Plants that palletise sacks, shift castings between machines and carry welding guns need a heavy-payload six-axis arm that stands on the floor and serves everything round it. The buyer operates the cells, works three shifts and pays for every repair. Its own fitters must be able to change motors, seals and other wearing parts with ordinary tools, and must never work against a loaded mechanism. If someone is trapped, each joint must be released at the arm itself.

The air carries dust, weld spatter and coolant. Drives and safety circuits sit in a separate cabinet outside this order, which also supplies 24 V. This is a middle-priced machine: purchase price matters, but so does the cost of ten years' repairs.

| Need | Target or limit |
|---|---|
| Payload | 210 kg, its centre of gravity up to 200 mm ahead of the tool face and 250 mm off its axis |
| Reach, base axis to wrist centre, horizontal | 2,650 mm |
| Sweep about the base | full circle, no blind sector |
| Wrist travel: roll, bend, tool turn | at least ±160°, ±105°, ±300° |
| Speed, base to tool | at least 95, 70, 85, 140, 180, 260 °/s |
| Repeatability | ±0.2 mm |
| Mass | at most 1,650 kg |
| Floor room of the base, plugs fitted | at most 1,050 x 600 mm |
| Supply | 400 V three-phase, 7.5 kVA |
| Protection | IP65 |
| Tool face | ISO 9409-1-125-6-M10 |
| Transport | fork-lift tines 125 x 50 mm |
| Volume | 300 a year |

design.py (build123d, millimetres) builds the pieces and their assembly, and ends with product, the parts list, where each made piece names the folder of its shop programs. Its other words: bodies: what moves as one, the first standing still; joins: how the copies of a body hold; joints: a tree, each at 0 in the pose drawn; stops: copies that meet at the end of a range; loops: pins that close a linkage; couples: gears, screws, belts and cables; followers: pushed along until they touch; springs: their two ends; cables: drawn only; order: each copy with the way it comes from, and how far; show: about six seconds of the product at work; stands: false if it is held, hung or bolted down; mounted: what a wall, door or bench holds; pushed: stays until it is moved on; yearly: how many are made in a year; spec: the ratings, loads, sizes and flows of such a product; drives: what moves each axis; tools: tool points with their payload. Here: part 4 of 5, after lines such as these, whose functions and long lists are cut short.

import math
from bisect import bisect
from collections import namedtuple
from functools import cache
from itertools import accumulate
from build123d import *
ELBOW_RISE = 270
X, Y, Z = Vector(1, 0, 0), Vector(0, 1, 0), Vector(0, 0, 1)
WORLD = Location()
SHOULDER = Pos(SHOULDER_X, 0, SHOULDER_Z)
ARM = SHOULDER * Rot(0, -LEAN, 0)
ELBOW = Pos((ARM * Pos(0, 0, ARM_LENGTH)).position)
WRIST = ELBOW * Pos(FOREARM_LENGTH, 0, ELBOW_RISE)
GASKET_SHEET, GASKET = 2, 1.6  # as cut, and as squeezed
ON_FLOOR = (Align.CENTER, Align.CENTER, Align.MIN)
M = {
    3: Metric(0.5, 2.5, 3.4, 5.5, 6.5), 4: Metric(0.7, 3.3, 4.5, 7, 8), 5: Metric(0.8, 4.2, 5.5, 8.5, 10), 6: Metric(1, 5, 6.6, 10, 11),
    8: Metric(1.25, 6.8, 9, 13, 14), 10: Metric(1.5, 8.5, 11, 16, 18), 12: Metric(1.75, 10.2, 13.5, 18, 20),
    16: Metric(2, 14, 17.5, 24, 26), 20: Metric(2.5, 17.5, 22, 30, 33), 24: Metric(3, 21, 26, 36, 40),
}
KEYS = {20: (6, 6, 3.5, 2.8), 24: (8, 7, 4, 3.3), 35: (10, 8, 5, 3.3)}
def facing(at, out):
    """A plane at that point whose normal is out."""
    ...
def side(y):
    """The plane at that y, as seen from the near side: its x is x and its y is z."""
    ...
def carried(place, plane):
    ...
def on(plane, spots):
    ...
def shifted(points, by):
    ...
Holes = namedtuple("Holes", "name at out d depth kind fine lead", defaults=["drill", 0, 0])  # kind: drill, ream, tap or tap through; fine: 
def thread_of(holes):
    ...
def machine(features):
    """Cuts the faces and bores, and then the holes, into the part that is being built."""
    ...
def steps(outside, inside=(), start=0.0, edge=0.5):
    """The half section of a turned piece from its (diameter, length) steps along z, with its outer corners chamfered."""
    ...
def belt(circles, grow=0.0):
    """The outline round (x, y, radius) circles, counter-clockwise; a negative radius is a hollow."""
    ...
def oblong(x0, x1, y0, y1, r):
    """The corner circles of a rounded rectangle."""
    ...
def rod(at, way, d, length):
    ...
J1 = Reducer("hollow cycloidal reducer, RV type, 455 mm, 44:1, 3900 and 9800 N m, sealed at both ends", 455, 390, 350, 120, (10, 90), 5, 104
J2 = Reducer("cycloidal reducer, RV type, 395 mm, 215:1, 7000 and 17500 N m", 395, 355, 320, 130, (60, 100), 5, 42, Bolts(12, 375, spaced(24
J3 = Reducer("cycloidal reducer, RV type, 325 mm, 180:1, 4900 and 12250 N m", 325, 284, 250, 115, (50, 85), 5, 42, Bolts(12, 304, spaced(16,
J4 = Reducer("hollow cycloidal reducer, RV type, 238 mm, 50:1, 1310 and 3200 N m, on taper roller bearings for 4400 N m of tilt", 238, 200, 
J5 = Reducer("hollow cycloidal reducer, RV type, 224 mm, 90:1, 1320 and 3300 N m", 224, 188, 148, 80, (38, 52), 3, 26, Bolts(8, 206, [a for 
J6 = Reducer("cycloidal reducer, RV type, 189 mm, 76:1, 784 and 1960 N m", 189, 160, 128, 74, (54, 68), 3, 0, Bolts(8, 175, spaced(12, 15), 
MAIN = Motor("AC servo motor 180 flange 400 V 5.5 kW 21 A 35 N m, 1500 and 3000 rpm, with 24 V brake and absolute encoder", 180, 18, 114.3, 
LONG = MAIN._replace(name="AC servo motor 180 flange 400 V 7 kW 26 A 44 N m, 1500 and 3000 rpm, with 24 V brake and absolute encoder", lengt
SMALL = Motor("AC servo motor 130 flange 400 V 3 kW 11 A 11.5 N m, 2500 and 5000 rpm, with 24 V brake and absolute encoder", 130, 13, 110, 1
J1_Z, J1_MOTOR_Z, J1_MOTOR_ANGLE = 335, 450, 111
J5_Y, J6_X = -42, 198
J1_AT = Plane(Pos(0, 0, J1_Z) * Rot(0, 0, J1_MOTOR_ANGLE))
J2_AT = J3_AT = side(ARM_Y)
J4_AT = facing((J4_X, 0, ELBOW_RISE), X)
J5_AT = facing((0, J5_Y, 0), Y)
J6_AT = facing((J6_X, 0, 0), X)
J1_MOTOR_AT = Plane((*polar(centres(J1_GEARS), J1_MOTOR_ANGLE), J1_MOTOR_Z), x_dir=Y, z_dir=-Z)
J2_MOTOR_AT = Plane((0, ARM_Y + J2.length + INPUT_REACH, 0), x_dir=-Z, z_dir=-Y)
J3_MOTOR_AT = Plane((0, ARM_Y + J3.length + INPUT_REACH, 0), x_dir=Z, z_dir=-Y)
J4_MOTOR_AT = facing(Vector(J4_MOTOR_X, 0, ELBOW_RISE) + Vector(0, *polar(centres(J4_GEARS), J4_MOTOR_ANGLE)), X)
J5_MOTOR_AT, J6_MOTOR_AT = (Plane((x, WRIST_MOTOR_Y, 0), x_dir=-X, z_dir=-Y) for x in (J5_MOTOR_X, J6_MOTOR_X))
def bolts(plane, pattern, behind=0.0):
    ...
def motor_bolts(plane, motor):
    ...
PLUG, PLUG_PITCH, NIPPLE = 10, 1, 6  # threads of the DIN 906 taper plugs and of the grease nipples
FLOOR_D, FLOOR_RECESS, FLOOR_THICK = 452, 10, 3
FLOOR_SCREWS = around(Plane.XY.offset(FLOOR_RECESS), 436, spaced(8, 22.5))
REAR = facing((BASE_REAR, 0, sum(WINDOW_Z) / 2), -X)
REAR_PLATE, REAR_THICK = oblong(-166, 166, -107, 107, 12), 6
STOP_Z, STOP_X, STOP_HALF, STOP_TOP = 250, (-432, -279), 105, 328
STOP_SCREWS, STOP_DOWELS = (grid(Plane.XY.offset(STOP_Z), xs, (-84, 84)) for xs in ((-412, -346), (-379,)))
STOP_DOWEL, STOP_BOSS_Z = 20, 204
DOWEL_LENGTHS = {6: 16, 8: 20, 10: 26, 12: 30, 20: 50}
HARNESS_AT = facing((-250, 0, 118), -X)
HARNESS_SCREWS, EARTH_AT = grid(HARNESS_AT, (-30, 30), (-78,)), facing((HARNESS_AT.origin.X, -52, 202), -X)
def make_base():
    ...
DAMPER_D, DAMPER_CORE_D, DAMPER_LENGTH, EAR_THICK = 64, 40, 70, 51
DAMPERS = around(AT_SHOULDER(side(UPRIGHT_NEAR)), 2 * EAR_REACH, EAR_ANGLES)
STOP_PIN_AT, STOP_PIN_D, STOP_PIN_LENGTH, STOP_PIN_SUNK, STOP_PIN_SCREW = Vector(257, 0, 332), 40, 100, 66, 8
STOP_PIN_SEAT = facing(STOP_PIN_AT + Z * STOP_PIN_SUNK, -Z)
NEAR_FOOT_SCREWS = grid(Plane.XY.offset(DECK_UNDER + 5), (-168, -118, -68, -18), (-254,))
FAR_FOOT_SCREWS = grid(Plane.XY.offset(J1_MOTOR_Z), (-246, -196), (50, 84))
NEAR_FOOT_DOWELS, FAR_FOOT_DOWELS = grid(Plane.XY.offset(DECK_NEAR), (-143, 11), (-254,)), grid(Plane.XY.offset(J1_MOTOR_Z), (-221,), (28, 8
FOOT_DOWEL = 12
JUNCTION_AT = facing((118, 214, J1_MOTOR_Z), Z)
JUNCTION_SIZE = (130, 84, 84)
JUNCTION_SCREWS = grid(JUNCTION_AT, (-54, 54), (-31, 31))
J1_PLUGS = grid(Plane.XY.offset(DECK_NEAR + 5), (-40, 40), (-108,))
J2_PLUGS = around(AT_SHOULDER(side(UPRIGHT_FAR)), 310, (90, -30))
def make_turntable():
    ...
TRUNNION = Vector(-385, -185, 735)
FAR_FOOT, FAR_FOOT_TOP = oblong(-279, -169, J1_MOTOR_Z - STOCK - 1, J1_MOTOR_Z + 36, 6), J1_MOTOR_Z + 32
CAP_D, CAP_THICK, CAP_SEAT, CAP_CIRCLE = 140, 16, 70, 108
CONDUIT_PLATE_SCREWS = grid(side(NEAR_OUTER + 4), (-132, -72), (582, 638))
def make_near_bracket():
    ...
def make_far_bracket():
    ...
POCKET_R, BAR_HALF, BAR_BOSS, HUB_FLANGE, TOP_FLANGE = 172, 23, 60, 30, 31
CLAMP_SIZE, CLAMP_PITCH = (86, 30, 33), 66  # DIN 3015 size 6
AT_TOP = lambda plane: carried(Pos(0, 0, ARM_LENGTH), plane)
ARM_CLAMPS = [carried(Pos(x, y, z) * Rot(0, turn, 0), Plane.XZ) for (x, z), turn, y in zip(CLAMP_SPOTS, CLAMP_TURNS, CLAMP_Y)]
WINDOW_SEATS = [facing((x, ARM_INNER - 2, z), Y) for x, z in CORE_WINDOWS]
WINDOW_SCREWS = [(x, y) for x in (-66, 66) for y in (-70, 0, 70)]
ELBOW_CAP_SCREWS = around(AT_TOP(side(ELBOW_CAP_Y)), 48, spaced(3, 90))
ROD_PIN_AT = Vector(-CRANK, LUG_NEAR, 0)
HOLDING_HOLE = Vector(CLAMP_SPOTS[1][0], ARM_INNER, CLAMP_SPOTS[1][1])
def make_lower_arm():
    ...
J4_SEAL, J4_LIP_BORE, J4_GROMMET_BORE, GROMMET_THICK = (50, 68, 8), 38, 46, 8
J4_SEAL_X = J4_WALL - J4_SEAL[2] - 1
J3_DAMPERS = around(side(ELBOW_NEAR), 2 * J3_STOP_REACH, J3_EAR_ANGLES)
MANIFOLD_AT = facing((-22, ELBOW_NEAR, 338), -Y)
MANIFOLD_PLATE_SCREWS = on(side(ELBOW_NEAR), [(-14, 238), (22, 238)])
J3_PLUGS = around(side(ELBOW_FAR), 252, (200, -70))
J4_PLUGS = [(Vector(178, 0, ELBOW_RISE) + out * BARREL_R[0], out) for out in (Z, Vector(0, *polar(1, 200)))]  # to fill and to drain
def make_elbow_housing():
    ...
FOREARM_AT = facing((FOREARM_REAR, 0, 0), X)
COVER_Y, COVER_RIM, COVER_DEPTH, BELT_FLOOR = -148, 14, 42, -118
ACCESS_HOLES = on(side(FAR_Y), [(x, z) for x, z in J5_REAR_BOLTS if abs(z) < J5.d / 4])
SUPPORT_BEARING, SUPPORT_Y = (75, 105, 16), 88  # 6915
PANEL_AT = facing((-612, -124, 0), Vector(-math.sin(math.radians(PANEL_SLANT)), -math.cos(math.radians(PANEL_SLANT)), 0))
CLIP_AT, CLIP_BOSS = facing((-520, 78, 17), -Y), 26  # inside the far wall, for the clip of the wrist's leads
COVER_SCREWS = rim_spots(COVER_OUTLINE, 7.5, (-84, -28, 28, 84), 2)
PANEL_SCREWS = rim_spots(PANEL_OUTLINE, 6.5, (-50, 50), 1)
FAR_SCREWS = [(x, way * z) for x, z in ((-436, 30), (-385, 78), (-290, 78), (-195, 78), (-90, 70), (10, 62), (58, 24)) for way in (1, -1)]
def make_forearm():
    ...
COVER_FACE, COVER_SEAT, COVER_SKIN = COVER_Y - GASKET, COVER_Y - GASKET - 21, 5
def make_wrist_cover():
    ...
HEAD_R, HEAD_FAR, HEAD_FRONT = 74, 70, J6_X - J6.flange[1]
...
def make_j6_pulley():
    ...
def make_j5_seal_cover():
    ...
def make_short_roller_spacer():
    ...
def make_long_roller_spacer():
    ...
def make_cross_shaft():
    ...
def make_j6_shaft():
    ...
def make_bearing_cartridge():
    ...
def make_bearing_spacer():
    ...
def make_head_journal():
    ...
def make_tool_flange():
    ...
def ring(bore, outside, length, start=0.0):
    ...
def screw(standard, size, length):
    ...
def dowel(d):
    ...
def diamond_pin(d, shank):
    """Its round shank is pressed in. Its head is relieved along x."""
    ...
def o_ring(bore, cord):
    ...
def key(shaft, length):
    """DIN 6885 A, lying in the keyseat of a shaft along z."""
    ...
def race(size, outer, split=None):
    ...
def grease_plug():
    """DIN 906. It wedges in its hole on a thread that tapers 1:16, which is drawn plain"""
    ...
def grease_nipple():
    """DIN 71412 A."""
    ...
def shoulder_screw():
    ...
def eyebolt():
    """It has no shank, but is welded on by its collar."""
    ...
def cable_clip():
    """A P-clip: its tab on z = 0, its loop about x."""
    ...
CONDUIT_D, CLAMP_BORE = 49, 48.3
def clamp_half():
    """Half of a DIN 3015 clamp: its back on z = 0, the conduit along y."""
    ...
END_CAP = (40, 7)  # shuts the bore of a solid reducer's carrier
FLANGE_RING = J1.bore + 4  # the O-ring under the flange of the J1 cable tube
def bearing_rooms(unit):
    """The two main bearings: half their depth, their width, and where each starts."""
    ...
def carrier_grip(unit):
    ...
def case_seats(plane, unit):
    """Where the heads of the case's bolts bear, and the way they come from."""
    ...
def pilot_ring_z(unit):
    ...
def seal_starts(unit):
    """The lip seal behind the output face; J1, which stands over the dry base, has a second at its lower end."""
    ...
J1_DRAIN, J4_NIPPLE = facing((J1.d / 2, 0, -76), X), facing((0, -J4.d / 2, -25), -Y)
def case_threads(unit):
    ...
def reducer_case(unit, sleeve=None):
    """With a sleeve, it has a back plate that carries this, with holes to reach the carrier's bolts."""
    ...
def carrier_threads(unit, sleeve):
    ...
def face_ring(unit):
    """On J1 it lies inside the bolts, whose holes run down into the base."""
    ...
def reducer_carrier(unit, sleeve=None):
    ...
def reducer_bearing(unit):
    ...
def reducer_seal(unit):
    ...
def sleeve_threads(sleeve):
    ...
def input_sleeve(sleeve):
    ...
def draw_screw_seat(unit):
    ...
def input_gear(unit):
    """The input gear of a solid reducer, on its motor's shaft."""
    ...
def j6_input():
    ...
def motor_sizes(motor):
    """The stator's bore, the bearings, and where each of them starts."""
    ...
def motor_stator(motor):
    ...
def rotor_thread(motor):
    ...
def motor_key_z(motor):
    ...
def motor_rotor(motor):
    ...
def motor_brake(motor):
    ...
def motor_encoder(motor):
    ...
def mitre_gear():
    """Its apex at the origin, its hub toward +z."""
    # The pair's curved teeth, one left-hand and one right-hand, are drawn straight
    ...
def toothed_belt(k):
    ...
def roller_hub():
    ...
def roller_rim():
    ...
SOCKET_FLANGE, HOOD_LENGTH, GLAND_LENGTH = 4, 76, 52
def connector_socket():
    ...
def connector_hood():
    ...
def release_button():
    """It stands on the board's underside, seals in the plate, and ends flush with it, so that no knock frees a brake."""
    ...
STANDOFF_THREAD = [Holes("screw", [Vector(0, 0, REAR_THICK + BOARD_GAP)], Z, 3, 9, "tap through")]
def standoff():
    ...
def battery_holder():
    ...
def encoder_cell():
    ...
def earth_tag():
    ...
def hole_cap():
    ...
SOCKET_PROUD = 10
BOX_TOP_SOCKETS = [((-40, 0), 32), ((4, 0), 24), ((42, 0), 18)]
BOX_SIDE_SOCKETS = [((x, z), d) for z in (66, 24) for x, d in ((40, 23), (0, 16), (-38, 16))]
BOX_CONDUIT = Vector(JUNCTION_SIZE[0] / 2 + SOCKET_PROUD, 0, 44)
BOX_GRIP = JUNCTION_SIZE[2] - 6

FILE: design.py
def distribution_box():
    length, width, height = JUNCTION_SIZE
    with BuildPart() as box:
        extrude(belt(oblong(-length / 2, length / 2, -width / 2, width / 2, 11)), amount=height, dir=Z)
        with Locations((0, 0, 4)):
            Box(length - 44, width - 8, height - 8, align=ON_FLOOR, mode=Mode.SUBTRACT)
        add([rod((x, y, height), Z, d, SOCKET_PROUD) for (x, y), d in BOX_TOP_SOCKETS])
        add([rod((x, width / 2, z), Y, d, SOCKET_PROUD) for (x, z), d in BOX_SIDE_SOCKETS])
        add(rod(BOX_CONDUIT, -X, CONDUIT_D + 8, SOCKET_PROUD))
        machine(sunk_screws("screw", on(Plane.XY.offset(BOX_GRIP), flat_spots(JUNCTION_AT, JUNCTION_SCREWS)), Z, 6, 7, BOX_GRIP))
    return box.part


# The manifold hangs behind its bracket: the conduit in front, the J3 and J4 leads at the back, the wrist's leads in a snout.
# It has no sockets. The leads run through it uncut, potted, from the distribution box to the plugs on their motors.
MANIFOLD_NOSE, SNOUT_X = 26, 48
MANIFOLD_OUTLETS = [(26, 12), (-24, 27), (0, 34), (-28, 8), (0, 10), (22, 29)]
SNOUT_OUTLETS = [(-26, -32), (-40, -32), (-26, -44), (-40, -44), (-26, -55), (-40, -55)]  # y, z
MANIFOLD_THREADS = [Holes("screws", on(Plane.XY, flat_spots(MANIFOLD_AT, MANIFOLD_SCREWS)), Z, 6, 16, "tap through")]


def harness_manifold():
    with BuildPart() as part:
        add(turned(steps([(MANIFOLD_D, MANIFOLD_LENGTH), (CONDUIT_D + 12, MANIFOLD_NOSE)], start=-MANIFOLD_LENGTH, edge=4)))
        with Locations((SNOUT_X / 2, -33, -42)):
            Box(SNOUT_X, 28, 36)
        add(rod((0, 0, 4 - MANIFOLD_LENGTH), Z, 68, MANIFOLD_LENGTH - 8), mode=Mode.SUBTRACT)
        machine(MANIFOLD_THREADS)
    return part.part


# ---------------------------------------------------------------- Where the drives stand in the product
Fitted = namedtuple("Fitted", "unit case carrier case_body carrier_body")
REDUCERS = {
    "J1": Fitted(J1, J1_AT, J1_AT, "base", "turntable"),
    "J2": Fitted(J2, carried(SHOULDER, J2_AT), carried(ARM, J2_AT), "turntable", "lower arm"),
    "J3": Fitted(J3, carried(ELBOW, J3_AT), carried(ARM, AT_TOP(J3_AT)), "elbow", "lower arm"),
    "J4": Fitted(J4, carried(ELBOW, J4_AT), carried(WRIST, FOREARM_AT), "elbow", "forearm"),
    "J5": Fitted(J5, carried(WRIST, J5_AT), carried(WRIST, J5_AT), "forearm", "head"),
    "J6": Fitted(J6, carried(WRIST, J6_AT), carried(WRIST, J6_AT), "head", "flange"),
}
Mounted = namedtuple("Mounted", "motor kind number stator rotor body")
MOTORS = {
    "J1": Mounted(MAIN, "Main motor", 1, J1_MOTOR_AT, J1_ROTOR_AT, "turntable"),
    "J2": Mounted(LONG, "Shoulder motor", 1, *[carried(SHOULDER, J2_MOTOR_AT)] * 2, "turntable"),
    "J3": Mounted(LONG, "Shoulder motor", 2, *[carried(ELBOW, J3_MOTOR_AT)] * 2, "elbow"),
    "J4": Mounted(SMALL, "Wrist motor", 1, carried(ELBOW, J4_MOTOR_AT), carried(ELBOW, J4_ROTOR_AT), "elbow"),
    "J5": Mounted(SMALL, "Wrist motor", 2, *[carried(WRIST, J5_MOTOR_AT)] * 2, "forearm"),
    "J6": Mounted(SMALL, "Wrist motor", 3, *[carried(WRIST, J6_MOTOR_AT)] * 2, "forearm"),
}
MAINS, LONGS, SMALLS = ([m for m in MOTORS.values() if m.motor is motor] for motor in (MAIN, LONG, SMALL))
J4_WHEEL_AT, J5_WHEEL_AT, J6_WHEEL_AT = carried(ELBOW, J4_SLEEVE_AT), carried(WRIST, J5_SLEEVE_AT), carried(WRIST, J6_PULLEY_AT)
CROSS, J6_LINE, PANEL_SEAT, FAR_SEAT = (carried(WRIST, plane) for plane in (CROSS_AT, J6_SHAFT_AT, PANEL_AT, FAR_COVER_AT))
MANIFOLD = carried(ELBOW, MANIFOLD_AT)
ROLLERS = [carried(WRIST, seat.offset(n)) for seat, n in zip(ROLLER_SEATS, SPACER_LENGTHS)]
CLAMPS = [LOW_CLAMP_AT, *[carried(ARM, seat) for seat in ARM_CLAMPS]]
CORE_COVERS = [carried(ARM, seat) for seat in WINDOW_SEATS]
ROD_PIN_SEAT = carried(ARM, facing(ROD_PIN_AT, Y))
EYE_AT = Plane(EYE_CENTRE + Y * EYE_THICK / 2, x_dir=BALANCER_WAY, z_dir=-Y)
BOSS_ATS = [facing(TRUNNION, way) for way in (-Y, Y)]
PULLEY_BEARING_AT = J5_WHEEL_AT.offset(J5_PULLEY_LENGTH - SHAFT_BEARING[2])
SHAFT_BEARINGS = [CROSS.offset(BEARING_AT), J6_LINE.offset(BEARING_AT), J6_LINE.offset(FRONT_BEARING_AT)]
SHIMS = [J5_WHEEL_AT.offset(J5_PULLEY_LENGTH), *[line.offset(MITRE_BACK + k * SHIM[2]) for line in (CROSS, J6_LINE) for k in (0, 1)]]
# Washers on the ends of shafts: bore, outside, thickness
MAIN_WASHER, MOTOR_WASHER, SHAFT_WASHER, PIN_WASHER = (14, 44, 4), (9, 28, 3), (8.4, 24, 3), (17.5, 56, 5)
SHAFT_ENDS = [J6_WHEEL_AT.offset(J6_PULLEY_HUB), CROSS.offset(BEARING_END), flipped(J6_LINE.offset(MITRE_FRONT))]
SOCKET_SEATS = [CONNECTOR_FACE.shift_origin(p) for p in on(CONNECTOR_FACE, [(x, 0) for x in SOCKETS])]
SOCKET_ATS = [seat.offset(GASKET) for seat in SOCKET_SEATS]
SEALING_WASHER, BUTTON_RING = (4, 8, 1), (9, 1.5)
STUD_LENGTH, STUD_PROUD = 66, 30
PILOT_CORD, TUBE_RING, MOTOR_RINGS = 2, (99, 3), {MAIN: 118, LONG: 118, SMALL: 114}
pilot_ring = lambda unit: (unit.body - 3, PILOT_CORD)


def squeezed(seat):
    return seat.offset((GASKET - GASKET_SHEET) / 2).location


def heads(points, out, place=WORLD):
    return [carried(place, facing(p, out)) for p in points]


def heads_on(plane, spots, lift=0.0):
    return heads(on(plane.offset(lift), spots), plane.z_dir)


BUTTON_ATS = heads(on(BRAKE_BOARD_AT, BUTTONS), -X)
DAMPER_SEATS = heads(DAMPERS, -Y) + heads(J3_DAMPERS, -Y, ELBOW)
DAMPER_BACKS = [flipped(at.offset(-EAR_THICK)) for at in DAMPER_SEATS]
GREASE_PLUGS = [
    *heads(J1_PLUGS, Z), *heads(J2_PLUGS, Y), *heads(J3_PLUGS, Y, ELBOW), *[carried(ELBOW, facing(*port)) for port in J4_PLUGS],
    *[carried(WRIST, facing(*port)) for ports, _ in HEAD_PLUGS.values() for port in ports], carried(J1_AT.location, J1_DRAIN),
]
GREASE_NIPPLES = [
    *[at.offset(CAP_GRIP) for at in CAP_ATS], carried(EYE_AT.location, EYE_NIPPLE), *heads(FRONT_LID_CUTS[0].at, Z, BALANCER.location),
    carried(REDUCERS["J4"].case.location, J4_NIPPLE),
]
SEAL_COVER_SEAT, CLIP_SEAT = carried(WRIST, SEAL_COVER_AT), carried(WRIST, CLIP_AT)

# ---------------------------------------------------------------- Screws: the body that carries them, size, length, and where their heads bear
# The bolts of reducers, motors and brackets are class 12.9, on degreased faces. Every screw is set with threadlocker, which also seals the threads that run through a wall.
Screws = namedtuple("Screws", "body size length heads standard", defaults=["ISO4762"])
BUTTON = "ISO7380"
CARRIER_GRIPS = {"J2": HUB_FLANGE, "J3": TOP_FLANGE, "J6": FLANGE_GRIP}
SCREWS = {}
for joint, (unit, case, carrier, case_body, carrier_body) in REDUCERS.items():
    behind, out = (carrier_grip(unit), -carrier.z_dir) if unit.through else (-CARRIER_GRIPS[joint], carrier.z_dir)
    SCREWS[f"{joint} case bolt"] = Screws(case_body, unit.case_bolts.size, unit.case_bolts.length, heads(*case_seats(case, unit)))
    SCREWS[f"{joint} carrier bolt"] = Screws(carrier_body, unit.carrier_bolts.size, unit.carrier_bolts.length, heads(bolts(carrier, unit.carrier_bolts, behind), out))
for joint, m in MOTORS.items():
    SCREWS[f"{joint} motor bolt"] = Screws(m.body, m.motor.bolt, 25 if m.motor is SMALL else 35, heads(motor_bolts(m.stator.offset(-m.motor.lengths[0]), m.motor), -m.stator.z_dir))
SCREWS |= {
    "Stop housing screw": Screws("base", 16, 80, heads(shifted(STOP_SCREWS, Z * (STOP_SEAT - STOP_Z)), Z)),
    "Floor plate screw": Screws("base", 6, 16, heads(shifted(FLOOR_SCREWS, -Z * (GASKET + FLOOR_THICK)), -Z), BUTTON),
    "Connector plate screw": Screws("base", 6, 16, heads_on(CONNECTOR_FACE, REAR_HOLES[1])),
    "Socket screw": Screws("base", 4, 12, [h for at in SOCKET_ATS for h in heads_on(at, SOCKET_SCREWS, SOCKET_FLANGE + SEALING_WASHER[2])]),
    "Cell cover screw": Screws("base", 4, 12, heads_on(CONNECTOR_FACE, HATCH_SCREWS, GASKET + CELL_COVER.thick + SEALING_WASHER[2])),
    "Harness plate screw": Screws("base", 6, 20, heads_on(HARNESS_AT, HARNESS_SPOTS, HARNESS_PLATE.thick)),
    "Earth screw": Screws("base", 6, 12, [EARTH_AT.offset(1)]),
    "Board screw": Screws("base", 3, 8, [h for at in (BRAKE_BOARD_AT, BATTERY_BOARD_AT) for h in heads_on(at, BOARD_HOLES, BOARD_THICK)], BUTTON),
    "J1 gear screw": Screws("J1 input", J1_SLEEVE.screw, 70, heads(wheel_screws(J1_SLEEVE, J1_WHEEL_GRIP), Z, J1_SLEEVE_AT.location)),
    "J1 pinion screw": Screws("J1 rotor", MAIN.end_screw, 30, [J1_ROTOR_AT.offset(pinion_end(MAIN) + MAIN_WASHER[2])]),
    "J1 tube screw": Screws("turntable", 6, 20, heads(J1_TUBE_CUTS[0].at, -Z, J1_TUBE_AT.location)),
    "Stop pin screw": Screws("turntable", STOP_PIN_SCREW, 100, [STOP_PIN_SEAT.offset(STOP_PIN_LENGTH - 16)]),
    "Near bracket screw": Screws("turntable", 16, 80, heads(NEAR_FOOT_SCREWS, -Z)),
    "Far bracket screw": Screws("turntable", 16, 60, heads(shifted(FAR_FOOT_SCREWS, Z * (FAR_FOOT_TOP - J1_MOTOR_Z)), Z)),
    "Distribution box screw": Screws("turntable", 6, 90, heads(shifted(JUNCTION_SCREWS, Z * BOX_GRIP), Z)),
    "Fork pocket screw": Screws("turntable", 12, 30, [h for at in POCKET_ATS for h in heads_on(at, POCKET_SPOTS, POCKET_WALL)]),
    "Damper screw": Screws("turntable", 12, 25, [at.offset(MAIN_WASHER[2]) for at in DAMPER_BACKS[:2]]),
    "Trunnion cap screw": Screws("turntable", 10, 25, [h for at in CAP_ATS for h in heads(ring_of(CAP_GRIP, CAP_CIRCLE, 6), Z, at.location)]),
    "Conduit bracket screw": Screws("turntable", 10, 30, heads(shifted(CONDUIT_PLATE_SCREWS, -Y * CONDUIT_PLATE.thick), -Y)),
    "Low clamp screw": Screws("turntable", 6, 65, heads(clamp_screws(CLAMPS[0].offset(2 * CLAMP_SIZE[2] - 7)), -Y)),
    "J2 draw screw": Screws("J2 rotor", MAIN.end_screw, 100, [MOTORS["J2"].rotor.offset(draw_screw_seat(J2))]),
    "Rear lid screw": Screws("balancer", 6, 20, heads(ring_of(LID_SEAT, LID_CIRCLE, 8, 22.5), Z, REAR_LID_AT.location)),
    "Piston screw": Screws("rod", 20, 50, [flipped(BALANCER.offset(PISTON_Z + 21))]),
    "Rod pin screw": Screws("lower arm", 16, 30, [ROD_PIN_SEAT.offset(PIN_SPAN + PIN_WASHER[2])]),
    "Core cover screw": Screws("lower arm", 6, 16, [h for at in CORE_COVERS for h in heads_on(at, WINDOW_SCREWS, CORE_COVER.thick)], BUTTON),
    "Arm clamp screw": Screws("lower arm", 6, 70, [h for at in CLAMPS[1:] for h in heads(clamp_screws(at.offset(2 * CLAMP_SIZE[2] - 7)), -Y)]),
    "Elbow cap screw": Screws("lower arm", 6, 16, heads(shifted(ELBOW_CAP_SCREWS, -Y * ELBOW_CAP_THICK), -Y, ARM), BUTTON),
    "J3 draw screw": Screws("J3 rotor", MAIN.end_screw, 80, [MOTORS["J3"].rotor.offset(draw_screw_seat(J3))]),
    "J3 damper screw": Screws("elbow", 12, 25, [at.offset(MAIN_WASHER[2]) for at in DAMPER_BACKS[2:]]),
    "Manifold bracket screw": Screws("elbow", 10, 20, heads(shifted(MANIFOLD_PLATE_SCREWS, -Y * MANIFOLD_PLATE.thick), -Y, ELBOW)),
    "Manifold screw": Screws("elbow", 6, 20, heads(shifted(MANIFOLD_SCREWS, -Y * MANIFOLD_PLATE.thick), -Y, ELBOW)),
    "J4 gear screw": Screws("J4 input", J4_SLEEVE.screw, 70, heads(wheel_screws(J4_SLEEVE, J4_WHEEL_GRIP), Z, J4_WHEEL_AT.location)),
    **{f"{joint} end screw": Screws(f"{joint} rotor", SMALL.end_screw, 20, [MOTORS[joint].rotor.offset(HUB_END + MOTOR_WASHER[2])]) for joint in ("J4", "J5", "J6")},
    "Panel screw": Screws("forearm", 5, 12, heads_on(PANEL_SEAT, PANEL_SCREWS, GASKET + PANEL.thick), BUTTON),
    "Clip screw": Screws("forearm", 6, 20, [CLIP_SEAT.offset(2 * CLIP_THICK)]),
    "Far cover screw": Screws("forearm", 5, 12, heads_on(FAR_SEAT, FAR_SCREWS, GASKET + FAR_COVER.thick), BUTTON),
    "Wrist cover screw": Screws("forearm", 5, 35, heads(on(side(COVER_SEAT), COVER_SCREWS), -Y, WRIST)),
    "Seal cover screw": Screws("forearm", SEAL_COVER_BOLTS.size, SEAL_COVER_BOLTS.length, heads(SEAL_COVER_CUTS[0].at, Z, SEAL_COVER_SEAT.location), BUTTON),
    "J5 roller screw": Screws("forearm", 8, 45, [ROLLERS[0].offset(ROLLER_GRIP)]),
    "J6 roller screw": Screws("forearm", 8, 70, [ROLLERS[1].offset(ROLLER_GRIP)]),
    "J5 pulley screw": Screws("J5 input", J5_SLEEVE.screw, 30, heads(wheel_screws(J5_SLEEVE, J5_PULLEY_GRIP), Z, J5_WHEEL_AT.location)),
    "J6 pulley screw": Screws("cross shaft", 8, 16, [SHAFT_ENDS[0].offset(SHAFT_WASHER[2])], BUTTON),
    "Cross shaft screw": Screws("cross shaft", 8, 16, [SHAFT_ENDS[1].offset(SHAFT_WASHER[2])], BUTTON),
    "Mitre gear screw": Screws("J6 input", 8, 16, [SHAFT_ENDS[2].offset(SHAFT_WASHER[2])], BUTTON),
    "Journal screw": Screws("head", 6, 30, heads(shifted(JOURNAL_SCREWS, Y * (JOURNAL_SEAT - HEAD_FAR)), Y, WRIST)),
    "Cartridge screw": Screws("head", 6, 20, heads(shifted(CARTRIDGE_SCREWS, X * CARTRIDGE_THICK), X, WRIST)),
}

# Screws with a short grip stretch little. Each has a serrated conical lock washer, as wide as its head, which keeps up the preload
LOCK_WASHERS = {6: (6.4, 10, 1), 8: (8.4, 13, 1.2), 10: (10.5, 16, 1.5), 12: (13, 18, 1.5), 16: (17, 24, 2)}  # bore, outside, thickness when pressed flat
LOCKED = (
    "Floor plate screw", "J1 pinion screw", "Fork pocket screw", "Damper screw", "Rod pin screw", "Core cover screw", "J3 damper screw", "Manifold bracket screw",
    "J4 end screw", "J5 end screw", "J6 end screw", "Clip screw", "J6 pulley screw", "Cross shaft screw", "Mitre gear screw",
)
LOCK_SEATS = {size: [(name, at) for name in LOCKED if SCREWS[name].size == size for at in SCREWS[name].heads] for size in LOCK_WASHERS}


def screws(name):
    s = SCREWS[name]
    lift = LOCK_WASHERS[s.size][2] if name in LOCKED else 0
    return [at.offset(lift).location * screw(s.standard, s.size, s.length) for at in s.heads]


def lock_washers(size):
    return [at.location * ring(*LOCK_WASHERS[size]) for _, at in LOCK_SEATS[size]]


def main_bearings(joint):
    fitted = REDUCERS[joint]
    bearing = reducer_bearing(fitted.unit)
    return [fitted.case.offset(z).location * bearing for z in bearing_rooms(fitted.unit)[2]]


def lip_seals(joint):
    fitted = REDUCERS[joint]
    return [fitted.case.offset(z).location * reducer_seal(fitted.unit) for z in seal_starts(fitted.unit)]


def face_seal(plane, bore):
    """An O-ring in its groove under that face."""
    return plane.offset(-0.55).location * o_ring(bore, PILOT_CORD)


def dowels(d, *pairs):
    """The first hole of each pair takes a round dowel."""
    return [Pos(first - Z * DOWEL_LENGTHS[d] / 2) * dowel(d) for first, _ in pairs]


def diamond_pins(d, *pairs):
    """The second takes a diamond pin, which is relieved toward the first."""
    half = DOWEL_LENGTHS[d] / 2
    return [Plane(second - Z * half, x_dir=second - first, z_dir=Z).location * diamond_pin(d, half) for first, second in pairs]


def pilot_seal(joint):
    fitted = REDUCERS[joint]
    return fitted.case.offset(pilot_ring_z(fitted.unit)).location * o_ring(*pilot_ring(fitted.unit))


def carrier_dowel(joint):
    unit, carrier = REDUCERS[joint].unit, REDUCERS[joint].carrier
    d, angle = unit.dowel
    return carrier.location * Rot(0, 0, angle) * Pos(unit.carrier_bolts.circle / 2, 0, -1.5 * d) * diamond_pin(d, 1.5 * d)


if __name__ == "__main__":
    case_at = {joint: fitted.case.location for joint, fitted in REDUCERS.items()}
    carrier_at = {joint: fitted.carrier.location for joint, fitted in REDUCERS.items()}
    rotor_at = {joint: m.rotor.location for joint, m in MOTORS.items()}
    main, long, small = ({part: build(motor) for part, build in (("stator", motor_stator), ("rotor", motor_rotor), ("brake", motor_brake), ("encoder", motor_encoder))} for motor in (MAIN, LONG, SMALL))
    pocket, core, cap, boss, core_cover = make_fork_pocket(), make_damper_core(), make_trunnion_cap(), make_trunnion_boss(), make_core_cover()
    socket_gasket, j1_grommet, post, end_cap = make_socket_gasket(), make_j1_grommet(), standoff(), turned(steps([(END_CAP[0] + 0.5, END_CAP[1])]))
    j4_grommet, nipple = make_j4_grommet(), grease_nipple()
    half, plug, button, socket, hood, mitre, hub, rim = clamp_half(), grease_plug(), release_button(), connector_socket(), connector_hood(), mitre_gear(), roller_hub(), roller_rim()

    assembly = Compound(children=[
        WORLD * make_base(),  # Base-1
        squeezed(FLOOR_AT) * make_floor_gasket(),  # Floor gasket-1
        FLOOR_AT.offset(GASKET).location * make_floor_plate(),  # Floor plate-1
        HARNESS_AT.location * make_harness_plate(),  # Harness plate-1
        EARTH_AT.location * earth_tag(),  # Earth tag-1
        WORLD * make_stop_housing(),  # Stop housing-1
        *dowels(STOP_DOWEL, STOP_DOWELS),  # Stop dowel
        *diamond_pins(STOP_DOWEL, STOP_DOWELS),  # Stop diamond pin
        *[Pos(x, y, PAWL_AT.origin.Z - BUFFER_SUNK) * turned(steps([(BUFFER_D, BUFFER_LENGTH)], edge=1)) for x, y in BUFFERS],  # Stop buffer
        PAWL_AT.location * make_stop_pawl(),  # Stop pawl-1
        PAWL_AT.offset(-PIVOT_SUNK).location * shoulder_screw(),  # Pawl pivot-1
        squeezed(REAR) * make_connector_gasket(),  # Connector gasket-1
        CONNECTOR_PLATE_AT.location * make_connector_plate(),  # Connector plate-1
        *[squeezed(seat) * socket_gasket for seat in SOCKET_SEATS],  # Socket gasket
        *[at.offset(-SEALING_WASHER[2]).location * ring(*SEALING_WASHER) for at in SCREWS["Socket screw"].heads + SCREWS["Cell cover screw"].heads],  # Sealing washer
        *[at.location * socket for at in SOCKET_ATS],  # Connector socket
        *[at.location * hood for at in SOCKET_ATS],  # Connector hood
        *[at.location * post for at in heads(on(CONNECTOR_FACE, STANDOFFS), X)],  # Standoff
        BRAKE_BOARD_AT.location * make_brake_board(),  # Brake board-1
        *[at.location * button for at in BUTTON_ATS],  # Release button
        *[at.offset(BOARD_GAP + 2.5).location * o_ring(*BUTTON_RING) for at in BUTTON_ATS],  # Button O-ring
        BATTERY_BOARD_AT.location * make_battery_board(),  # Battery board-1
        flipped(BATTERY_BOARD_AT).location * battery_holder(),  # Battery holder-1
        BATTERY_BOARD_AT.offset(-CELL_Z).location * Rot(90, 0, 0) * encoder_cell(),  # Encoder cell-1
        squeezed(CONNECTOR_FACE) * make_cell_gasket(),  # Cell gasket-1
        CONNECTOR_FACE.offset(GASKET).location * make_cell_cover(),  # Cell cover-1

        WORLD * make_turntable(),  # Turntable-1
        WORLD * make_near_bracket(),  # Near bracket-1
        WORLD * make_far_bracket(),  # Far bracket-1
        *dowels(FOOT_DOWEL, NEAR_FOOT_DOWELS, FAR_FOOT_DOWELS),  # Bracket dowel
        *diamond_pins(FOOT_DOWEL, NEAR_FOOT_DOWELS, FAR_FOOT_DOWELS),  # Bracket diamond pin
        STOP_PIN_SEAT.location * make_stop_pin(),  # Stop pin-1
        J1_TUBE_AT.location * make_j1_cable_tube(),  # J1 cable tube-1
        J1_TUBE_AT.offset(J1_TUBE_LENGTH - J1_TUBE_GROOVE[2] - J1_TUBE_GROOVE[0] / 2).location * o_ring(*TUBE_RING),  # J1 tube O-ring-1
        face_seal(flipped(J1_TUBE_AT), FLANGE_RING),  # J1 flange O-ring-1
        Pos(0, 0, J1_TUBE_AT.origin.Z + J1_TUBE_LENGTH - GROMMET_THICK) * j1_grommet,  # J1 grommet-1
        HARNESS_GROMMET_AT.location * j1_grommet,  # J1 grommet-2
        J1_SLEEVE_AT.location * make_j1_centre_gear(),  # J1 centre gear-1
        rotor_at["J1"] * make_j1_pinion(),  # J1 pinion-1
        J1_ROTOR_AT.offset(pinion_end(MAIN)).location * ring(*MAIN_WASHER),  # J1 pinion washer-1
        JUNCTION_AT.location * distribution_box(),  # Distribution box-1
        *[at.location * pocket for at in POCKET_ATS],  # Fork pocket
        *[at.location * core for at in DAMPER_SEATS],  # Damper core
        *[at.location * ring(*DAMPER_SLEEVE) for at in DAMPER_SEATS],  # Damper sleeve
        *[at.location * ring(*MAIN_WASHER) for at in DAMPER_BACKS],  # Damper washer
        CONDUIT_PLATE_AT.location * make_conduit_bracket(),  # Conduit bracket-1
        *[at.location * half for seat in CLAMPS for at in (seat, flipped(seat.offset(2 * CLAMP_SIZE[2])))],  # Conduit clamp half
        *[at.location * plug for at in GREASE_PLUGS],  # Grease plug
        *[at.location * nipple for at in GREASE_NIPPLES],  # Grease nipple

        BALANCER.location * make_balancer_barrel(),  # Balancer barrel-1
        *[at.location * boss for at in BOSS_ATS],  # Trunnion boss
        BALANCER.location * make_front_lid(),  # Front lid-1
        BALANCER.location * make_rod_bush(),  # Rod bush-1
        BALANCER.offset(BUSH_END).location * ring(*WIPER),  # Rod wiper-1
        REAR_LID_AT.location * make_rear_lid(),  # Rear lid-1
        *[at.location * plug for at in heads(JACKS, Z, REAR_LID_AT.location)],  # Jack plug
        BALANCER.location * facing(EYEBOLT_AT, X).location * eyebolt(),  # Eyebolt-1
        BALANCER.offset(SPRING_SEATS[0]).location * make_outer_spring(),  # Outer spring-1
        BALANCER.offset(SPRING_SEATS[0]).location * make_middle_spring(),  # Middle spring-1
        BALANCER.offset(SPRING_SEATS[0]).location * make_inner_spring(),  # Inner spring-1
        BALANCER.offset(SPRING_SEATS[0]).location * make_core_spring(),  # Core spring-1
        BALANCER.offset(PISTON_Z).location * make_piston(),  # Piston-1
        BALANCER.offset(PISTON_Z + PISTON_GROOVE[2] + 0.1).location * ring(PISTON_GROOVE[1], PISTON_GROOVE[1] + 2 * GUIDE_RING[1], GUIDE_RING[0]),  # Guide ring-1
        BALANCER.offset(EYE_Z - EYE_NECK - ROD_LENGTH).location * make_piston_rod(),  # Piston rod-1
        BALANCER.offset(EYE_Z - EYE_NECK + STUD_PROUD).location * turned(steps([(24, STUD_LENGTH)], start=-STUD_LENGTH)),  # Eye stud-1
        EYE_AT.location * make_rod_eye(),  # Rod eye-1
        EYE_AT.offset(EYE_SEAT).location * race(EYE_BEARING, True),  # Eye bearing outer-1
        EYE_AT.offset(EYE_SEAT).location * race(EYE_BEARING, False),  # Eye bearing inner-1
        ROD_PIN_SEAT.location * make_rod_pin(),  # Rod pin-1
        ROD_PIN_SEAT.location * make_pin_sleeve(),  # Pin sleeve-1
        ROD_PIN_SEAT.offset(PIN_SPAN).location * ring(*PIN_WASHER),  # Rod pin washer-1
        *[at.offset(TRUNNION_MIDDLE - TRUNNION_BEARING[2] / 2).location * race(TRUNNION_BEARING, True, 52) for at in BOSS_ATS],  # Trunnion bearing outer
        *[at.offset(TRUNNION_MIDDLE - TRUNNION_BALL / 2).location * race((*TRUNNION_BEARING[:2], TRUNNION_BALL), False, 52) for at in BOSS_ATS],  # Trunnion bearing inner
        *[at.location * cap for at in CAP_ATS],  # Trunnion cap

        ARM * make_lower_arm(),  # Lower arm-1
        *[at.location * core_cover for at in CORE_COVERS],  # Core cover
        ARM * facing(HOLDING_HOLE, Y).location * hole_cap(),  # Hole cap-1
        ARM * ELBOW_CAP_AT.location * make_elbow_cap(),  # Elbow cap-1

        ELBOW * make_elbow_housing(),  # Elbow housing-1
        MANIFOLD.location * make_manifold_bracket(),  # Manifold bracket-1
        MANIFOLD.location * harness_manifold(),  # Harness manifold-1
        J4_WHEEL_AT.location * make_j4_centre_gear(),  # J4 centre gear-1
        rotor_at["J4"] * make_j4_pinion(),  # J4 pinion-1
        carrier_at["J4"] * make_j4_cable_tube(),  # J4 cable tube-1
        ELBOW * facing((J4_SEAL_X, 0, ELBOW_RISE), X).location * ring(*J4_SEAL),  # J4 tube seal-1
        ELBOW * facing((J4_SEAL_X - GROMMET_THICK, 0, ELBOW_RISE), X).location * j4_grommet,  # J4 grommet-1

        WRIST * make_forearm(),  # Forearm-1
        *[at.location * plug for at in heads(ACCESS_HOLES, Y, WRIST)],  # Access plug
        CLIP_SEAT.location * cable_clip(),  # Cable clip-1
        WRIST * CLIP_GROMMET_AT.location * j4_grommet,  # J4 grommet-2
        SEAL_COVER_SEAT.location * make_j5_seal_cover(),  # J5 seal cover-1
        face_seal(SEAL_COVER_SEAT, SEAL_COVER_RING),  # J5 cover O-ring-1
        SEAL_COVER_SEAT.offset(SEAL_COVER_ROOM).location * ring(*SLEEVE_SEAL),  # J5 sleeve seal-1
        J5_WHEEL_AT.offset(SLEEVE_SPIGOT - BORE_SEAL[2]).location * ring(*BORE_SEAL),  # J5 bore seal-1
        squeezed(PANEL_SEAT) * make_panel_gasket(),  # Panel gasket-1
        PANEL_SEAT.offset(GASKET).location * make_forearm_panel(),  # Forearm panel-1
        WRIST * squeezed(side(COVER_Y)) * make_cover_gasket(),  # Cover gasket-1
        WRIST * make_wrist_cover(),  # Wrist cover-1
        squeezed(FAR_SEAT) * make_far_gasket(),  # Far gasket-1
        FAR_SEAT.offset(GASKET).location * make_far_cover(),  # Far cover-1
        rotor_at["J5"] * make_j5_motor_pulley(),  # J5 motor pulley-1
        rotor_at["J6"] * make_j6_motor_pulley(),  # J6 motor pulley-1
        *[m.rotor.offset(HUB_END).location * ring(*MOTOR_WASHER) for m in SMALLS],  # Motor shaft washer
        J5_WHEEL_AT.location * make_j5_pulley(),  # J5 pulley-1
        J6_WHEEL_AT.location * make_j6_pulley(),  # J6 pulley-1
        WRIST * side(J5_BELT_Y).location * toothed_belt(0),  # J5 belt-1
        WRIST * side(J6_BELT_Y).location * toothed_belt(1),  # J6 belt-1
        WRIST * ROLLER_SEATS[0].location * make_short_roller_spacer(),  # Short roller spacer-1
        WRIST * ROLLER_SEATS[1].location * make_long_roller_spacer(),  # Long roller spacer-1
        *[at.location * hub for at in ROLLERS],  # Roller hub
        *[at.location * Pos(ROLLER_THROW, 0) * rim for at in ROLLERS],  # Roller rim

        WRIST * make_wrist_head(),  # Wrist head-1
        CROSS.location * make_head_journal(),  # Head journal-1
        CROSS.offset(SUPPORT_Y).location * race(SUPPORT_BEARING, True),  # Support bearing outer-1
        CROSS.offset(SUPPORT_Y).location * race(SUPPORT_BEARING, False),  # Support bearing inner-1
        CROSS.offset(J5_Y + 1).location * ring(*SHAFT_SEAL),  # Cross shaft seal-1
        CROSS.location * make_cross_shaft(),  # Cross shaft-1
        J6_LINE.location * make_j6_shaft(),  # J6 shaft-1
        J6_LINE.location * make_bearing_cartridge(),  # Bearing cartridge-1
        J6_LINE.location * make_bearing_spacer(),  # Bearing spacer-1
        *[line.location * mitre for line in (CROSS, J6_LINE)],  # Mitre gear
        *[line.offset(MITRE_KEY[0]).location * key(20, MITRE_KEY[1]) for line in (CROSS, J6_LINE)],  # Mitre key
        CROSS.offset(PULLEY_KEY[0]).location * key(20, PULLEY_KEY[1]),  # Pulley key-1
        J6_LINE.offset(INPUT_KEY[0]).location * key(20, INPUT_KEY[1]),  # Input key-1
        PULLEY_BEARING_AT.location * race(SHAFT_BEARING, True, 27),  # Pulley bearing outer-1
        PULLEY_BEARING_AT.location * race(SHAFT_BEARING, False, 27),  # Pulley bearing inner-1
        *[at.location * race(SHAFT_BEARING, True, 27) for at in SHAFT_BEARINGS],  # Shaft bearing outer
        *[at.location * race(SHAFT_BEARING, False, 27) for at in SHAFT_BEARINGS],  # Shaft bearing inner
        *[at.location * ring(SHIM[0] + 0.1, *SHIM[1:]) for at in SHIMS],  # Shim
        *[at.location * ring(*SHAFT_WASHER) for at in SHAFT_ENDS],  # Shaft washer
        carrier_at["J6"] * make_tool_flange(),  # Tool flange-1

        *[m.stator.location * main["stator"] for m in MAINS],  # Main motor stator
        *[m.rotor.location * main["rotor"] for m in MAINS],  # Main motor rotor
        *[m.stator.location * main["brake"] for m in MAINS],  # Main motor brake
        *[m.stator.location * main["encoder"] for m in MAINS],  # Main motor encoder
        *[m.stator.offset(z).location * ring(*motor_sizes(MAIN)[1]) for m in MAINS for z in motor_sizes(MAIN)[2]],  # Main motor bearing
        *[m.rotor.offset(motor_key_z(MAIN)).location * key(MAIN.shaft, MAIN.key) for m in MAINS],  # Main motor key
        *[face_seal(m.stator, MOTOR_RINGS[MAIN]) for m in MAINS],  # Main motor O-ring
        *[m.stator.location * long["stator"] for m in LONGS],  # Shoulder motor stator
        *[m.rotor.location * long["rotor"] for m in LONGS],  # Shoulder motor rotor
        *[m.stator.location * long["brake"] for m in LONGS],  # Shoulder motor brake
        *[m.stator.location * long["encoder"] for m in LONGS],  # Shoulder motor encoder
        *[m.stator.offset(z).location * ring(*motor_sizes(LONG)[1]) for m in LONGS for z in motor_sizes(LONG)[2]],  # Shoulder motor bearing
        *[m.rotor.offset(motor_key_z(LONG)).location * key(LONG.shaft, LONG.key) for m in LONGS],  # Shoulder motor key
        *[face_seal(m.stator, MOTOR_RINGS[LONG]) for m in LONGS],  # Shoulder motor O-ring
        *[m.stator.location * small["stator"] for m in SMALLS],  # Wrist motor stator
        *[m.rotor.location * small["rotor"] for m in SMALLS],  # Wrist motor rotor
        *[m.stator.location * small["brake"] for m in SMALLS],  # Wrist motor brake
        *[m.stator.location * small["encoder"] for m in SMALLS],  # Wrist motor encoder
        *[m.stator.offset(z).location * ring(*motor_sizes(SMALL)[1]) for m in SMALLS for z in motor_sizes(SMALL)[2]],  # Wrist motor bearing
        *[m.rotor.offset(motor_key_z(SMALL)).location * key(SMALL.shaft, SMALL.key) for m in SMALLS],  # Wrist motor key
        face_seal(SMALLS[0].stator, MOTOR_RINGS[SMALL]),  # Wrist motor O-ring-1

        case_at["J1"] * reducer_case(J1),  # J1 reducer case-1
        carrier_at["J1"] * reducer_carrier(J1, J1_SLEEVE),  # J1 reducer carrier-1
        *main_bearings("J1"),  # J1 reducer bearing
        *lip_seals("J1"),  # J1 reducer seal
        J1_SLEEVE_AT.location * input_sleeve(J1_SLEEVE),  # J1 reducer input-1
        pilot_seal("J1"),  # J1 pilot O-ring-1
        carrier_dowel("J1"),  # J1 dowel-1
        case_at["J2"] * reducer_case(J2),  # J2 reducer case-1
        carrier_at["J2"] * reducer_carrier(J2),  # J2 reducer carrier-1
        *main_bearings("J2"),  # J2 reducer bearing
        *lip_seals("J2"),  # J2 reducer seal
        rotor_at["J2"] * input_gear(J2),  # J2 reducer input-1
        pilot_seal("J2"),  # J2 pilot O-ring-1
        carrier_dowel("J2"),  # J2 dowel-1
        case_at["J3"] * reducer_case(J3),  # J3 reducer case-1
        carrier_at["J3"] * reducer_carrier(J3),  # J3 reducer carrier-1
        *main_bearings("J3"),  # J3 reducer bearing
        *lip_seals("J3"),  # J3 reducer seal
        rotor_at["J3"] * input_gear(J3),  # J3 reducer input-1
        pilot_seal("J3"),  # J3 pilot O-ring-1
        carrier_dowel("J3"),  # J3 dowel-1
        case_at["J4"] * reducer_case(J4, J4_SLEEVE),  # J4 reducer case-1
        carrier_at["J4"] * reducer_carrier(J4, J4_SLEEVE),  # J4 reducer carrier-1
        *main_bearings("J4"),  # J4 reducer bearing
        *lip_seals("J4"),  # J4 reducer seal
        J4_WHEEL_AT.location * input_sleeve(J4_SLEEVE),  # J4 reducer input-1
        pilot_seal("J4"),  # J4 pilot O-ring-1
        carrier_dowel("J4"),  # J4 dowel-1
        case_at["J5"] * reducer_case(J5),  # J5 reducer case-1
        carrier_at["J5"] * reducer_carrier(J5, J5_SLEEVE),  # J5 reducer carrier-1
        *main_bearings("J5"),  # J5 reducer bearing
        *lip_seals("J5"),  # J5 reducer seal
        J5_WHEEL_AT.location * input_sleeve(J5_SLEEVE),  # J5 reducer input-1
        pilot_seal("J5"),  # J5 pilot O-ring-1
        carrier_dowel("J5"),  # J5 dowel-1
        case_at["J6"] * reducer_case(J6),  # J6 reducer case-1
        carrier_at["J6"] * reducer_carrier(J6),  # J6 reducer carrier-1
        *main_bearings("J6"),  # J6 reducer bearing
        *lip_seals("J6"),  # J6 reducer seal
        J6_LINE.location * j6_input(),  # J6 reducer input-1
        pilot_seal("J6"),  # J6 pilot O-ring-1
        carrier_dowel("J6"),  # J6 dowel-1

        face_seal(REDUCERS["J1"].carrier, face_ring(J1)),  # J1 face O-ring-1
        face_seal(REDUCERS["J4"].carrier, face_ring(J4)),  # J4 face O-ring-1
        face_seal(REDUCERS["J5"].carrier, face_ring(J5)),  # J5 face O-ring-1
        *[carrier_at[joint] * Pos(0, 0, -END_CAP[1] - 1) * end_cap for joint in ("J2", "J3")],  # End cap

        *screws("J1 case bolt"),  # J1 case bolt
        *screws("J1 carrier bolt"),  # J1 carrier bolt
        *screws("J2 case bolt"),  # J2 case bolt
        *screws("J2 carrier bolt"),  # J2 carrier bolt
        *screws("J3 case bolt"),  # J3 case bolt
        *screws("J3 carrier bolt"),  # J3 carrier bolt
        *screws("J4 case bolt"),  # J4 case bolt
        *screws("J4 carrier bolt"),  # J4 carrier bolt
        *screws("J5 case bolt"),  # J5 case bolt
        *screws("J5 carrier bolt"),  # J5 carrier bolt
        *screws("J6 case bolt"),  # J6 case bolt
        *screws("J6 carrier bolt"),  # J6 carrier bolt
        *screws("J1 motor bolt"),  # J1 motor bolt
        *screws("J2 motor bolt"),  # J2 motor bolt
        *screws("J3 motor bolt"),  # J3 motor bolt
        *screws("J4 motor bolt"),  # J4 motor bolt
        *screws("J5 motor bolt"),  # J5 motor bolt
        *screws("J6 motor bolt"),  # J6 motor bolt
        *screws("Stop housing screw"),  # Stop housing screw
        *screws("Floor plate screw"),  # Floor plate screw
        *screws("Connector plate screw"),  # Connector plate screw
        *screws("Socket screw"),  # Socket screw
        *screws("Cell cover screw"),  # Cell cover screw
        *screws("Harness plate screw"),  # Harness plate screw
        *screws("Earth screw"),  # Earth screw
        *screws("Board screw"),  # Board screw
        *screws("J1 gear screw"),  # J1 gear screw
        *screws("J1 pinion screw"),  # J1 pinion screw
        *screws("J1 tube screw"),  # J1 tube screw
        *screws("Stop pin screw"),  # Stop pin screw
        *screws("Near bracket screw"),  # Near bracket screw
        *screws("Far bracket screw"),  # Far bracket screw
        *screws("Distribution box screw"),  # Distribution box screw
        *screws("Fork pocket screw"),  # Fork pocket screw
        *screws("Damper screw"),  # Damper screw
        *screws("Trunnion cap screw"),  # Trunnion cap screw
        *screws("Conduit bracket screw"),  # Conduit bracket screw
        *screws("Low clamp screw"),  # Low clamp screw
        *screws("J2 draw screw"),  # J2 draw screw
        *screws("Rear lid screw"),  # Rear lid screw
        *screws("Piston screw"),  # Piston screw
        *screws("Rod pin screw"),  # Rod pin screw
        *screws("Core cover screw"),  # Core cover screw
        *screws("Arm clamp screw"),  # Arm clamp screw
        *screws("Elbow cap screw"),  # Elbow cap screw
        *screws("J3 draw screw"),  # J3 draw screw
        *screws("J3 damper screw"),  # J3 damper screw
        *screws("Manifold bracket screw"),  # Manifold bracket screw
        *screws("Manifold screw"),  # Manifold screw
        *screws("J4 gear screw"),  # J4 gear screw
        *screws("J4 end screw"),  # J4 end screw
        *screws("J5 end screw"),  # J5 end screw
        *screws("J6 end screw"),  # J6 end screw
        *screws("Panel screw"),  # Panel screw
        *screws("Clip screw"),  # Clip screw
        *screws("Far cover screw"),  # Far cover screw
        *screws("Wrist cover screw"),  # Wrist cover screw
        *screws("Seal cover screw"),  # Seal cover screw
        *screws("J5 roller screw"),  # J5 roller screw
        *screws("J6 roller screw"),  # J6 roller screw
        *screws("J5 pulley screw"),  # J5 pulley screw
        *screws("J6 pulley screw"),  # J6 pulley screw
        *screws("Cross shaft screw"),  # Cross shaft screw
        *screws("Mitre gear screw"),  # Mitre gear screw
        *screws("Journal screw"),  # Journal screw
        *screws("Cartridge screw"),  # Cartridge screw
        *lock_washers(6),  # M6 lock washer
        *lock_washers(8),  # M8 lock washer
        *lock_washers(10),  # M10 lock washer
        *lock_washers(12),  # M12 lock washer

        *lock_washers(16),  # M16 lock washer
    ])


# ---------------------------------------------------------------- The product
xyz = lambda v: [round(c, 4) for c in Vector(v)]
ORANGE, BLACK, BLACKENED = "#f57a14 paint", "black paint", "blackened steel"
MADE = [  # material, finish, pieces
    ("ductile iron", BLACK, ["Base"]),
    ("ductile iron", ORANGE, ["Turntable", "Near bracket", "Far bracket", "Lower arm", "Elbow housing", "Forearm", "Wrist head"]),
    ("aluminium A356", BLACK, ["Wrist cover", "Rear lid"]),
    ("aluminium 5052-H32", BLACK, ["Forearm panel", "Far cover"]),
    ("aluminium 6061-T6", ORANGE, ["Elbow cap"]),
    ("aluminium 6061-T6", "aluminium", ["J1 cable tube"]),
    ("mild steel S235", BLACK, ["Floor plate", "Harness plate", "Cell cover", "Connector plate", "Conduit bracket", "Manifold bracket"]),
    ("mild steel S235", ORANGE, ["Core cover"]),
    ("structural steel S355", BLACK, ["Fork pocket", "Stop housing", "Balancer barrel", "Trunnion boss", "Front lid"]),
    ("structural steel S355", BLACKENED, ["Piston"]),
    ("alloy steel 42CrMo4", BLACKENED, ["Stop pawl"]),
    ("steel C45", ORANGE, ["Trunnion cap"]),
    ("steel C45", BLACKENED, ["Rod eye", "Pin sleeve", "J5 motor pulley", "J6 motor pulley", "J5 pulley", "J6 pulley", "Short roller spacer", "Long roller spacer"]),
    ("hardened shaft steel", "chrome", ["Piston rod"]),
    ("steel C45", "steel", ["J4 cable tube", "Bearing cartridge", "Bearing spacer", "Head journal", "J5 seal cover"]),
    ("alloy steel 42CrMo4", "steel", ["Rod pin", "Cross shaft", "J6 shaft", "J1 centre gear", "J4 centre gear"]),
    ("alloy steel 42CrMo4", ORANGE, ["Tool flange", "Stop pin", "Damper core"]),
    ("case-hardening steel 16MnCr5", "steel", ["J1 pinion", "J4 pinion"]),
    ("phosphor bronze", "bronze", ["Rod bush"]),
    ("spring steel", BLACKENED, ["Outer spring", "Middle spring", "Inner spring", "Core spring"]),
    ("rubber NBR", "black rubber", ["Floor gasket", "Cell gasket", "Socket gasket", "Connector gasket", "Panel gasket", "Cover gasket", "Far gasket", "J1 grommet", "J4 grommet"]),
    ("FR4", "green plastic", ["Brake board", "Battery board"]),
]


def bought(name, material="steel", finish="steel", kg=0.0, holes=(), stud=None, fine=0):
    """A bought piece, with its tapped holes or the size and length of its threaded end."""
    threads = [{"male": False, "d": f.d, "pitch": thread_of(f).pitch, "from": xyz(p), "to": xyz(p - f.out * f.depth)} for f in holes for p in f.at]
    threads += [{"male": True, "d": stud[0], "pitch": fine or M[stud[0]].pitch, "from": [0, 0, 0], "to": [0, 0, -stud[1]]}] if stud else []
    return {"bought": name, "material": material, "finish": finish} | ({"grams": round(1000 * kg)} if kg else {}) | ({"threads": threads} if threads else {})


sized = lambda name, sizes: f"{name} {' x '.join(f'{n:g}' for n in sizes)}"
o_ring_piece = lambda bore, cord: {"bought": f"ORING {bore}x{cord}"}
key_piece = lambda shaft, length: bought(sized("parallel key DIN 6885 A", (*KEYS[shaft][:2], length)))
RUBBER = ("rubber NBR", "black rubber")
SLEEVES = {"J1": J1_SLEEVE, "J4": J4_SLEEVE, "J5": J5_SLEEVE}
PAINTED_OVER = ("J2 carrier bolt", "J2 case bolt", "J3 case bolt", "J4 case bolt", "J5 case bolt", "J6 case bolt", "Elbow cap screw", "Core cover screw", "Trunnion cap screw", "Damper screw", "J3 damper screw")
CASE_SHARE = {"J1": 0.35, "J2": 0.2, "J3": 0.24, "J4": 0.39, "J5": 0.39, "J6": 0.34}  # of each unit's mass
CONNECTOR = "heavy-duty connector size 16B, bulkhead socket and hood with gland and coding pins, 500 V 40 A, 70 A peak"  # power and signal are coded apart, so that neither hood goes on the other's socket
DIAMOND_PIN = "diamond locating pin, hardened and ground, with p6 shank,"
TAPER_PLUG = f"socket screw plug DIN 906 M{PLUG}x{PLUG_PITCH}, taper thread, with precoated sealant"
ROLLER = f"belt tension roller {ROLLER_D} x {ROLLER_WIDE} with ball bearings, on a hub {ROLLER_THROW} eccentric"

PIECES = {name: {"folder": name.lower().replace(" ", "_"), "material": material, "finish": finish} for material, finish, names in MADE for name in names}
PIECES |= {name: {"bought": f"{s.standard} M{s.size}x{s.length}", "finish": ORANGE if name in PAINTED_OVER else BLACKENED} for name, s in SCREWS.items()}
PIECES |= {f"M{size} lock washer": bought(sized("serrated conical lock washer", sizes), "spring steel", BLACKENED) for size, sizes in LOCK_WASHERS.items()}
for joint, fitted in REDUCERS.items():
    unit, sleeve = fitted.unit, SLEEVES.get(joint)
    PIECES |= {
        f"{joint} reducer case": bought(unit.name, "steel", BLACK if unit is J1 else ORANGE, CASE_SHARE[joint] * unit.kg, case_threads(unit)),
        f"{joint} reducer carrier": bought(unit.name, kg=(0.92 - CASE_SHARE[joint]) * unit.kg, holes=carrier_threads(unit, sleeve)),
        f"{joint} reducer bearing": bought(unit.name),
        f"{joint} reducer seal": bought(unit.name, *RUBBER),
        f"{joint} reducer input": bought(unit.name, holes=sleeve_threads(sleeve) if sleeve else ()),
        f"{joint} pilot O-ring": o_ring_piece(*pilot_ring(unit)),
        f"{joint} dowel": bought(sized(DIAMOND_PIN, (unit.dowel[0], DOWEL_LENGTHS[unit.dowel[0]]))),
    } | ({f"{joint} face O-ring": o_ring_piece(face_ring(unit), PILOT_CORD)} if sleeve else {})
for kind, motor in (("Main motor", MAIN), ("Shoulder motor", LONG), ("Wrist motor", SMALL)):
    PIECES |= {
        f"{kind} stator": bought(motor.name, "steel", BLACK, 0.58 * motor.kg),
        f"{kind} rotor": bought(motor.name, kg=0.27 * motor.kg, holes=rotor_thread(motor)),
        f"{kind} brake": bought(motor.name, "steel", BLACK, 0.11 * motor.kg),
        f"{kind} encoder": bought(motor.name, "aluminium", BLACK, 0.02 * motor.kg),
        f"{kind} bearing": bought(motor.name, kg=0.01 * motor.kg),
        f"{kind} key": key_piece(motor.shaft, motor.key),
        f"{kind} O-ring": o_ring_piece(MOTOR_RINGS[motor], PILOT_CORD),
    }
BEARINGS = [
    ("Eye", "sealed spherical roller bearing BS2-2207-2RS with grease groove", EYE_BEARING),
    ("Trunnion", "sealed spherical plain bearing GE 40 ES-2RS with grease grooves", (*TRUNNION_BEARING[:2], TRUNNION_BALL)),  # its ball is drawn as a plain ring
    ("Support", "sealed ball bearing 6915 C3", SUPPORT_BEARING),
    ("Pulley", "sealed anti-creep ball bearing 6004 C3", SHAFT_BEARING),  # the O-rings in its outer ring aren't drawn
    ("Shaft", "ball bearing 6004 C4", SHAFT_BEARING),  # both of its rings are pressed
]
for name, kind, size in BEARINGS:
    PIECES |= {f"{name} bearing {race_name}": bought(sized(kind + ",", size)) for race_name in ("outer", "inner")}
PIECES |= {
    "Pawl pivot": bought(f"shoulder screw ISO 7379 {PAWL_PIN_D} x {PIVOT_SHOULDER} M{PIVOT_THREAD[0]}", finish=BLACKENED, stud=PIVOT_THREAD),
    "Stop buffer": bought(sized("polyurethane buffer 90 Shore A,", (BUFFER_D, BUFFER_LENGTH)), "TPU", "black plastic"),
    **{name: {"bought": f"ISO2338 {d}x{DOWEL_LENGTHS[d]}"} for name, d in (("Stop dowel", STOP_DOWEL), ("Bracket dowel", FOOT_DOWEL))},
    **{name: bought(sized(DIAMOND_PIN, (d, DOWEL_LENGTHS[d]))) for name, d in (("Stop diamond pin", STOP_DOWEL), ("Bracket diamond pin", FOOT_DOWEL))},
    "Connector socket": bought(CONNECTOR, "aluminium", "light grey paint", 0.35),
    "Connector hood": bought(CONNECTOR, "aluminium", "light grey paint", 0.5),
    "Standoff": bought(f"blind self-clinching standoff M3 x {REAR_THICK + BOARD_GAP}", finish="zinc steel", holes=STANDOFF_THREAD),
    "Sealing washer": bought(sized("bonded sealing washer", SEALING_WASHER), *RUBBER),  # its steel back isn't drawn
    "Button O-ring": o_ring_piece(*BUTTON_RING),
    "Earth tag": bought("crimp ring terminal M6 for 6 mm2, serrated", "copper", "zinc steel"),
    "End cap": bought(sized("rubber-cased end cap seal", END_CAP), *RUBBER),
    "Hole cap": bought("push-in rubber cap for a 9 mm hole", "rubber EPDM", ORANGE),
    "Damper washer": bought(sized("washer DIN 440", MAIN_WASHER), finish=ORANGE),
    "Release button": bought("sealed push button 12 mm, 24 V 3 A, momentary, for board mounting", "PA6", "black plastic", 0.006),
    "Battery holder": bought("holder for one AA cell, with spring contacts and board pins", "PA6", "black plastic", 0.005),
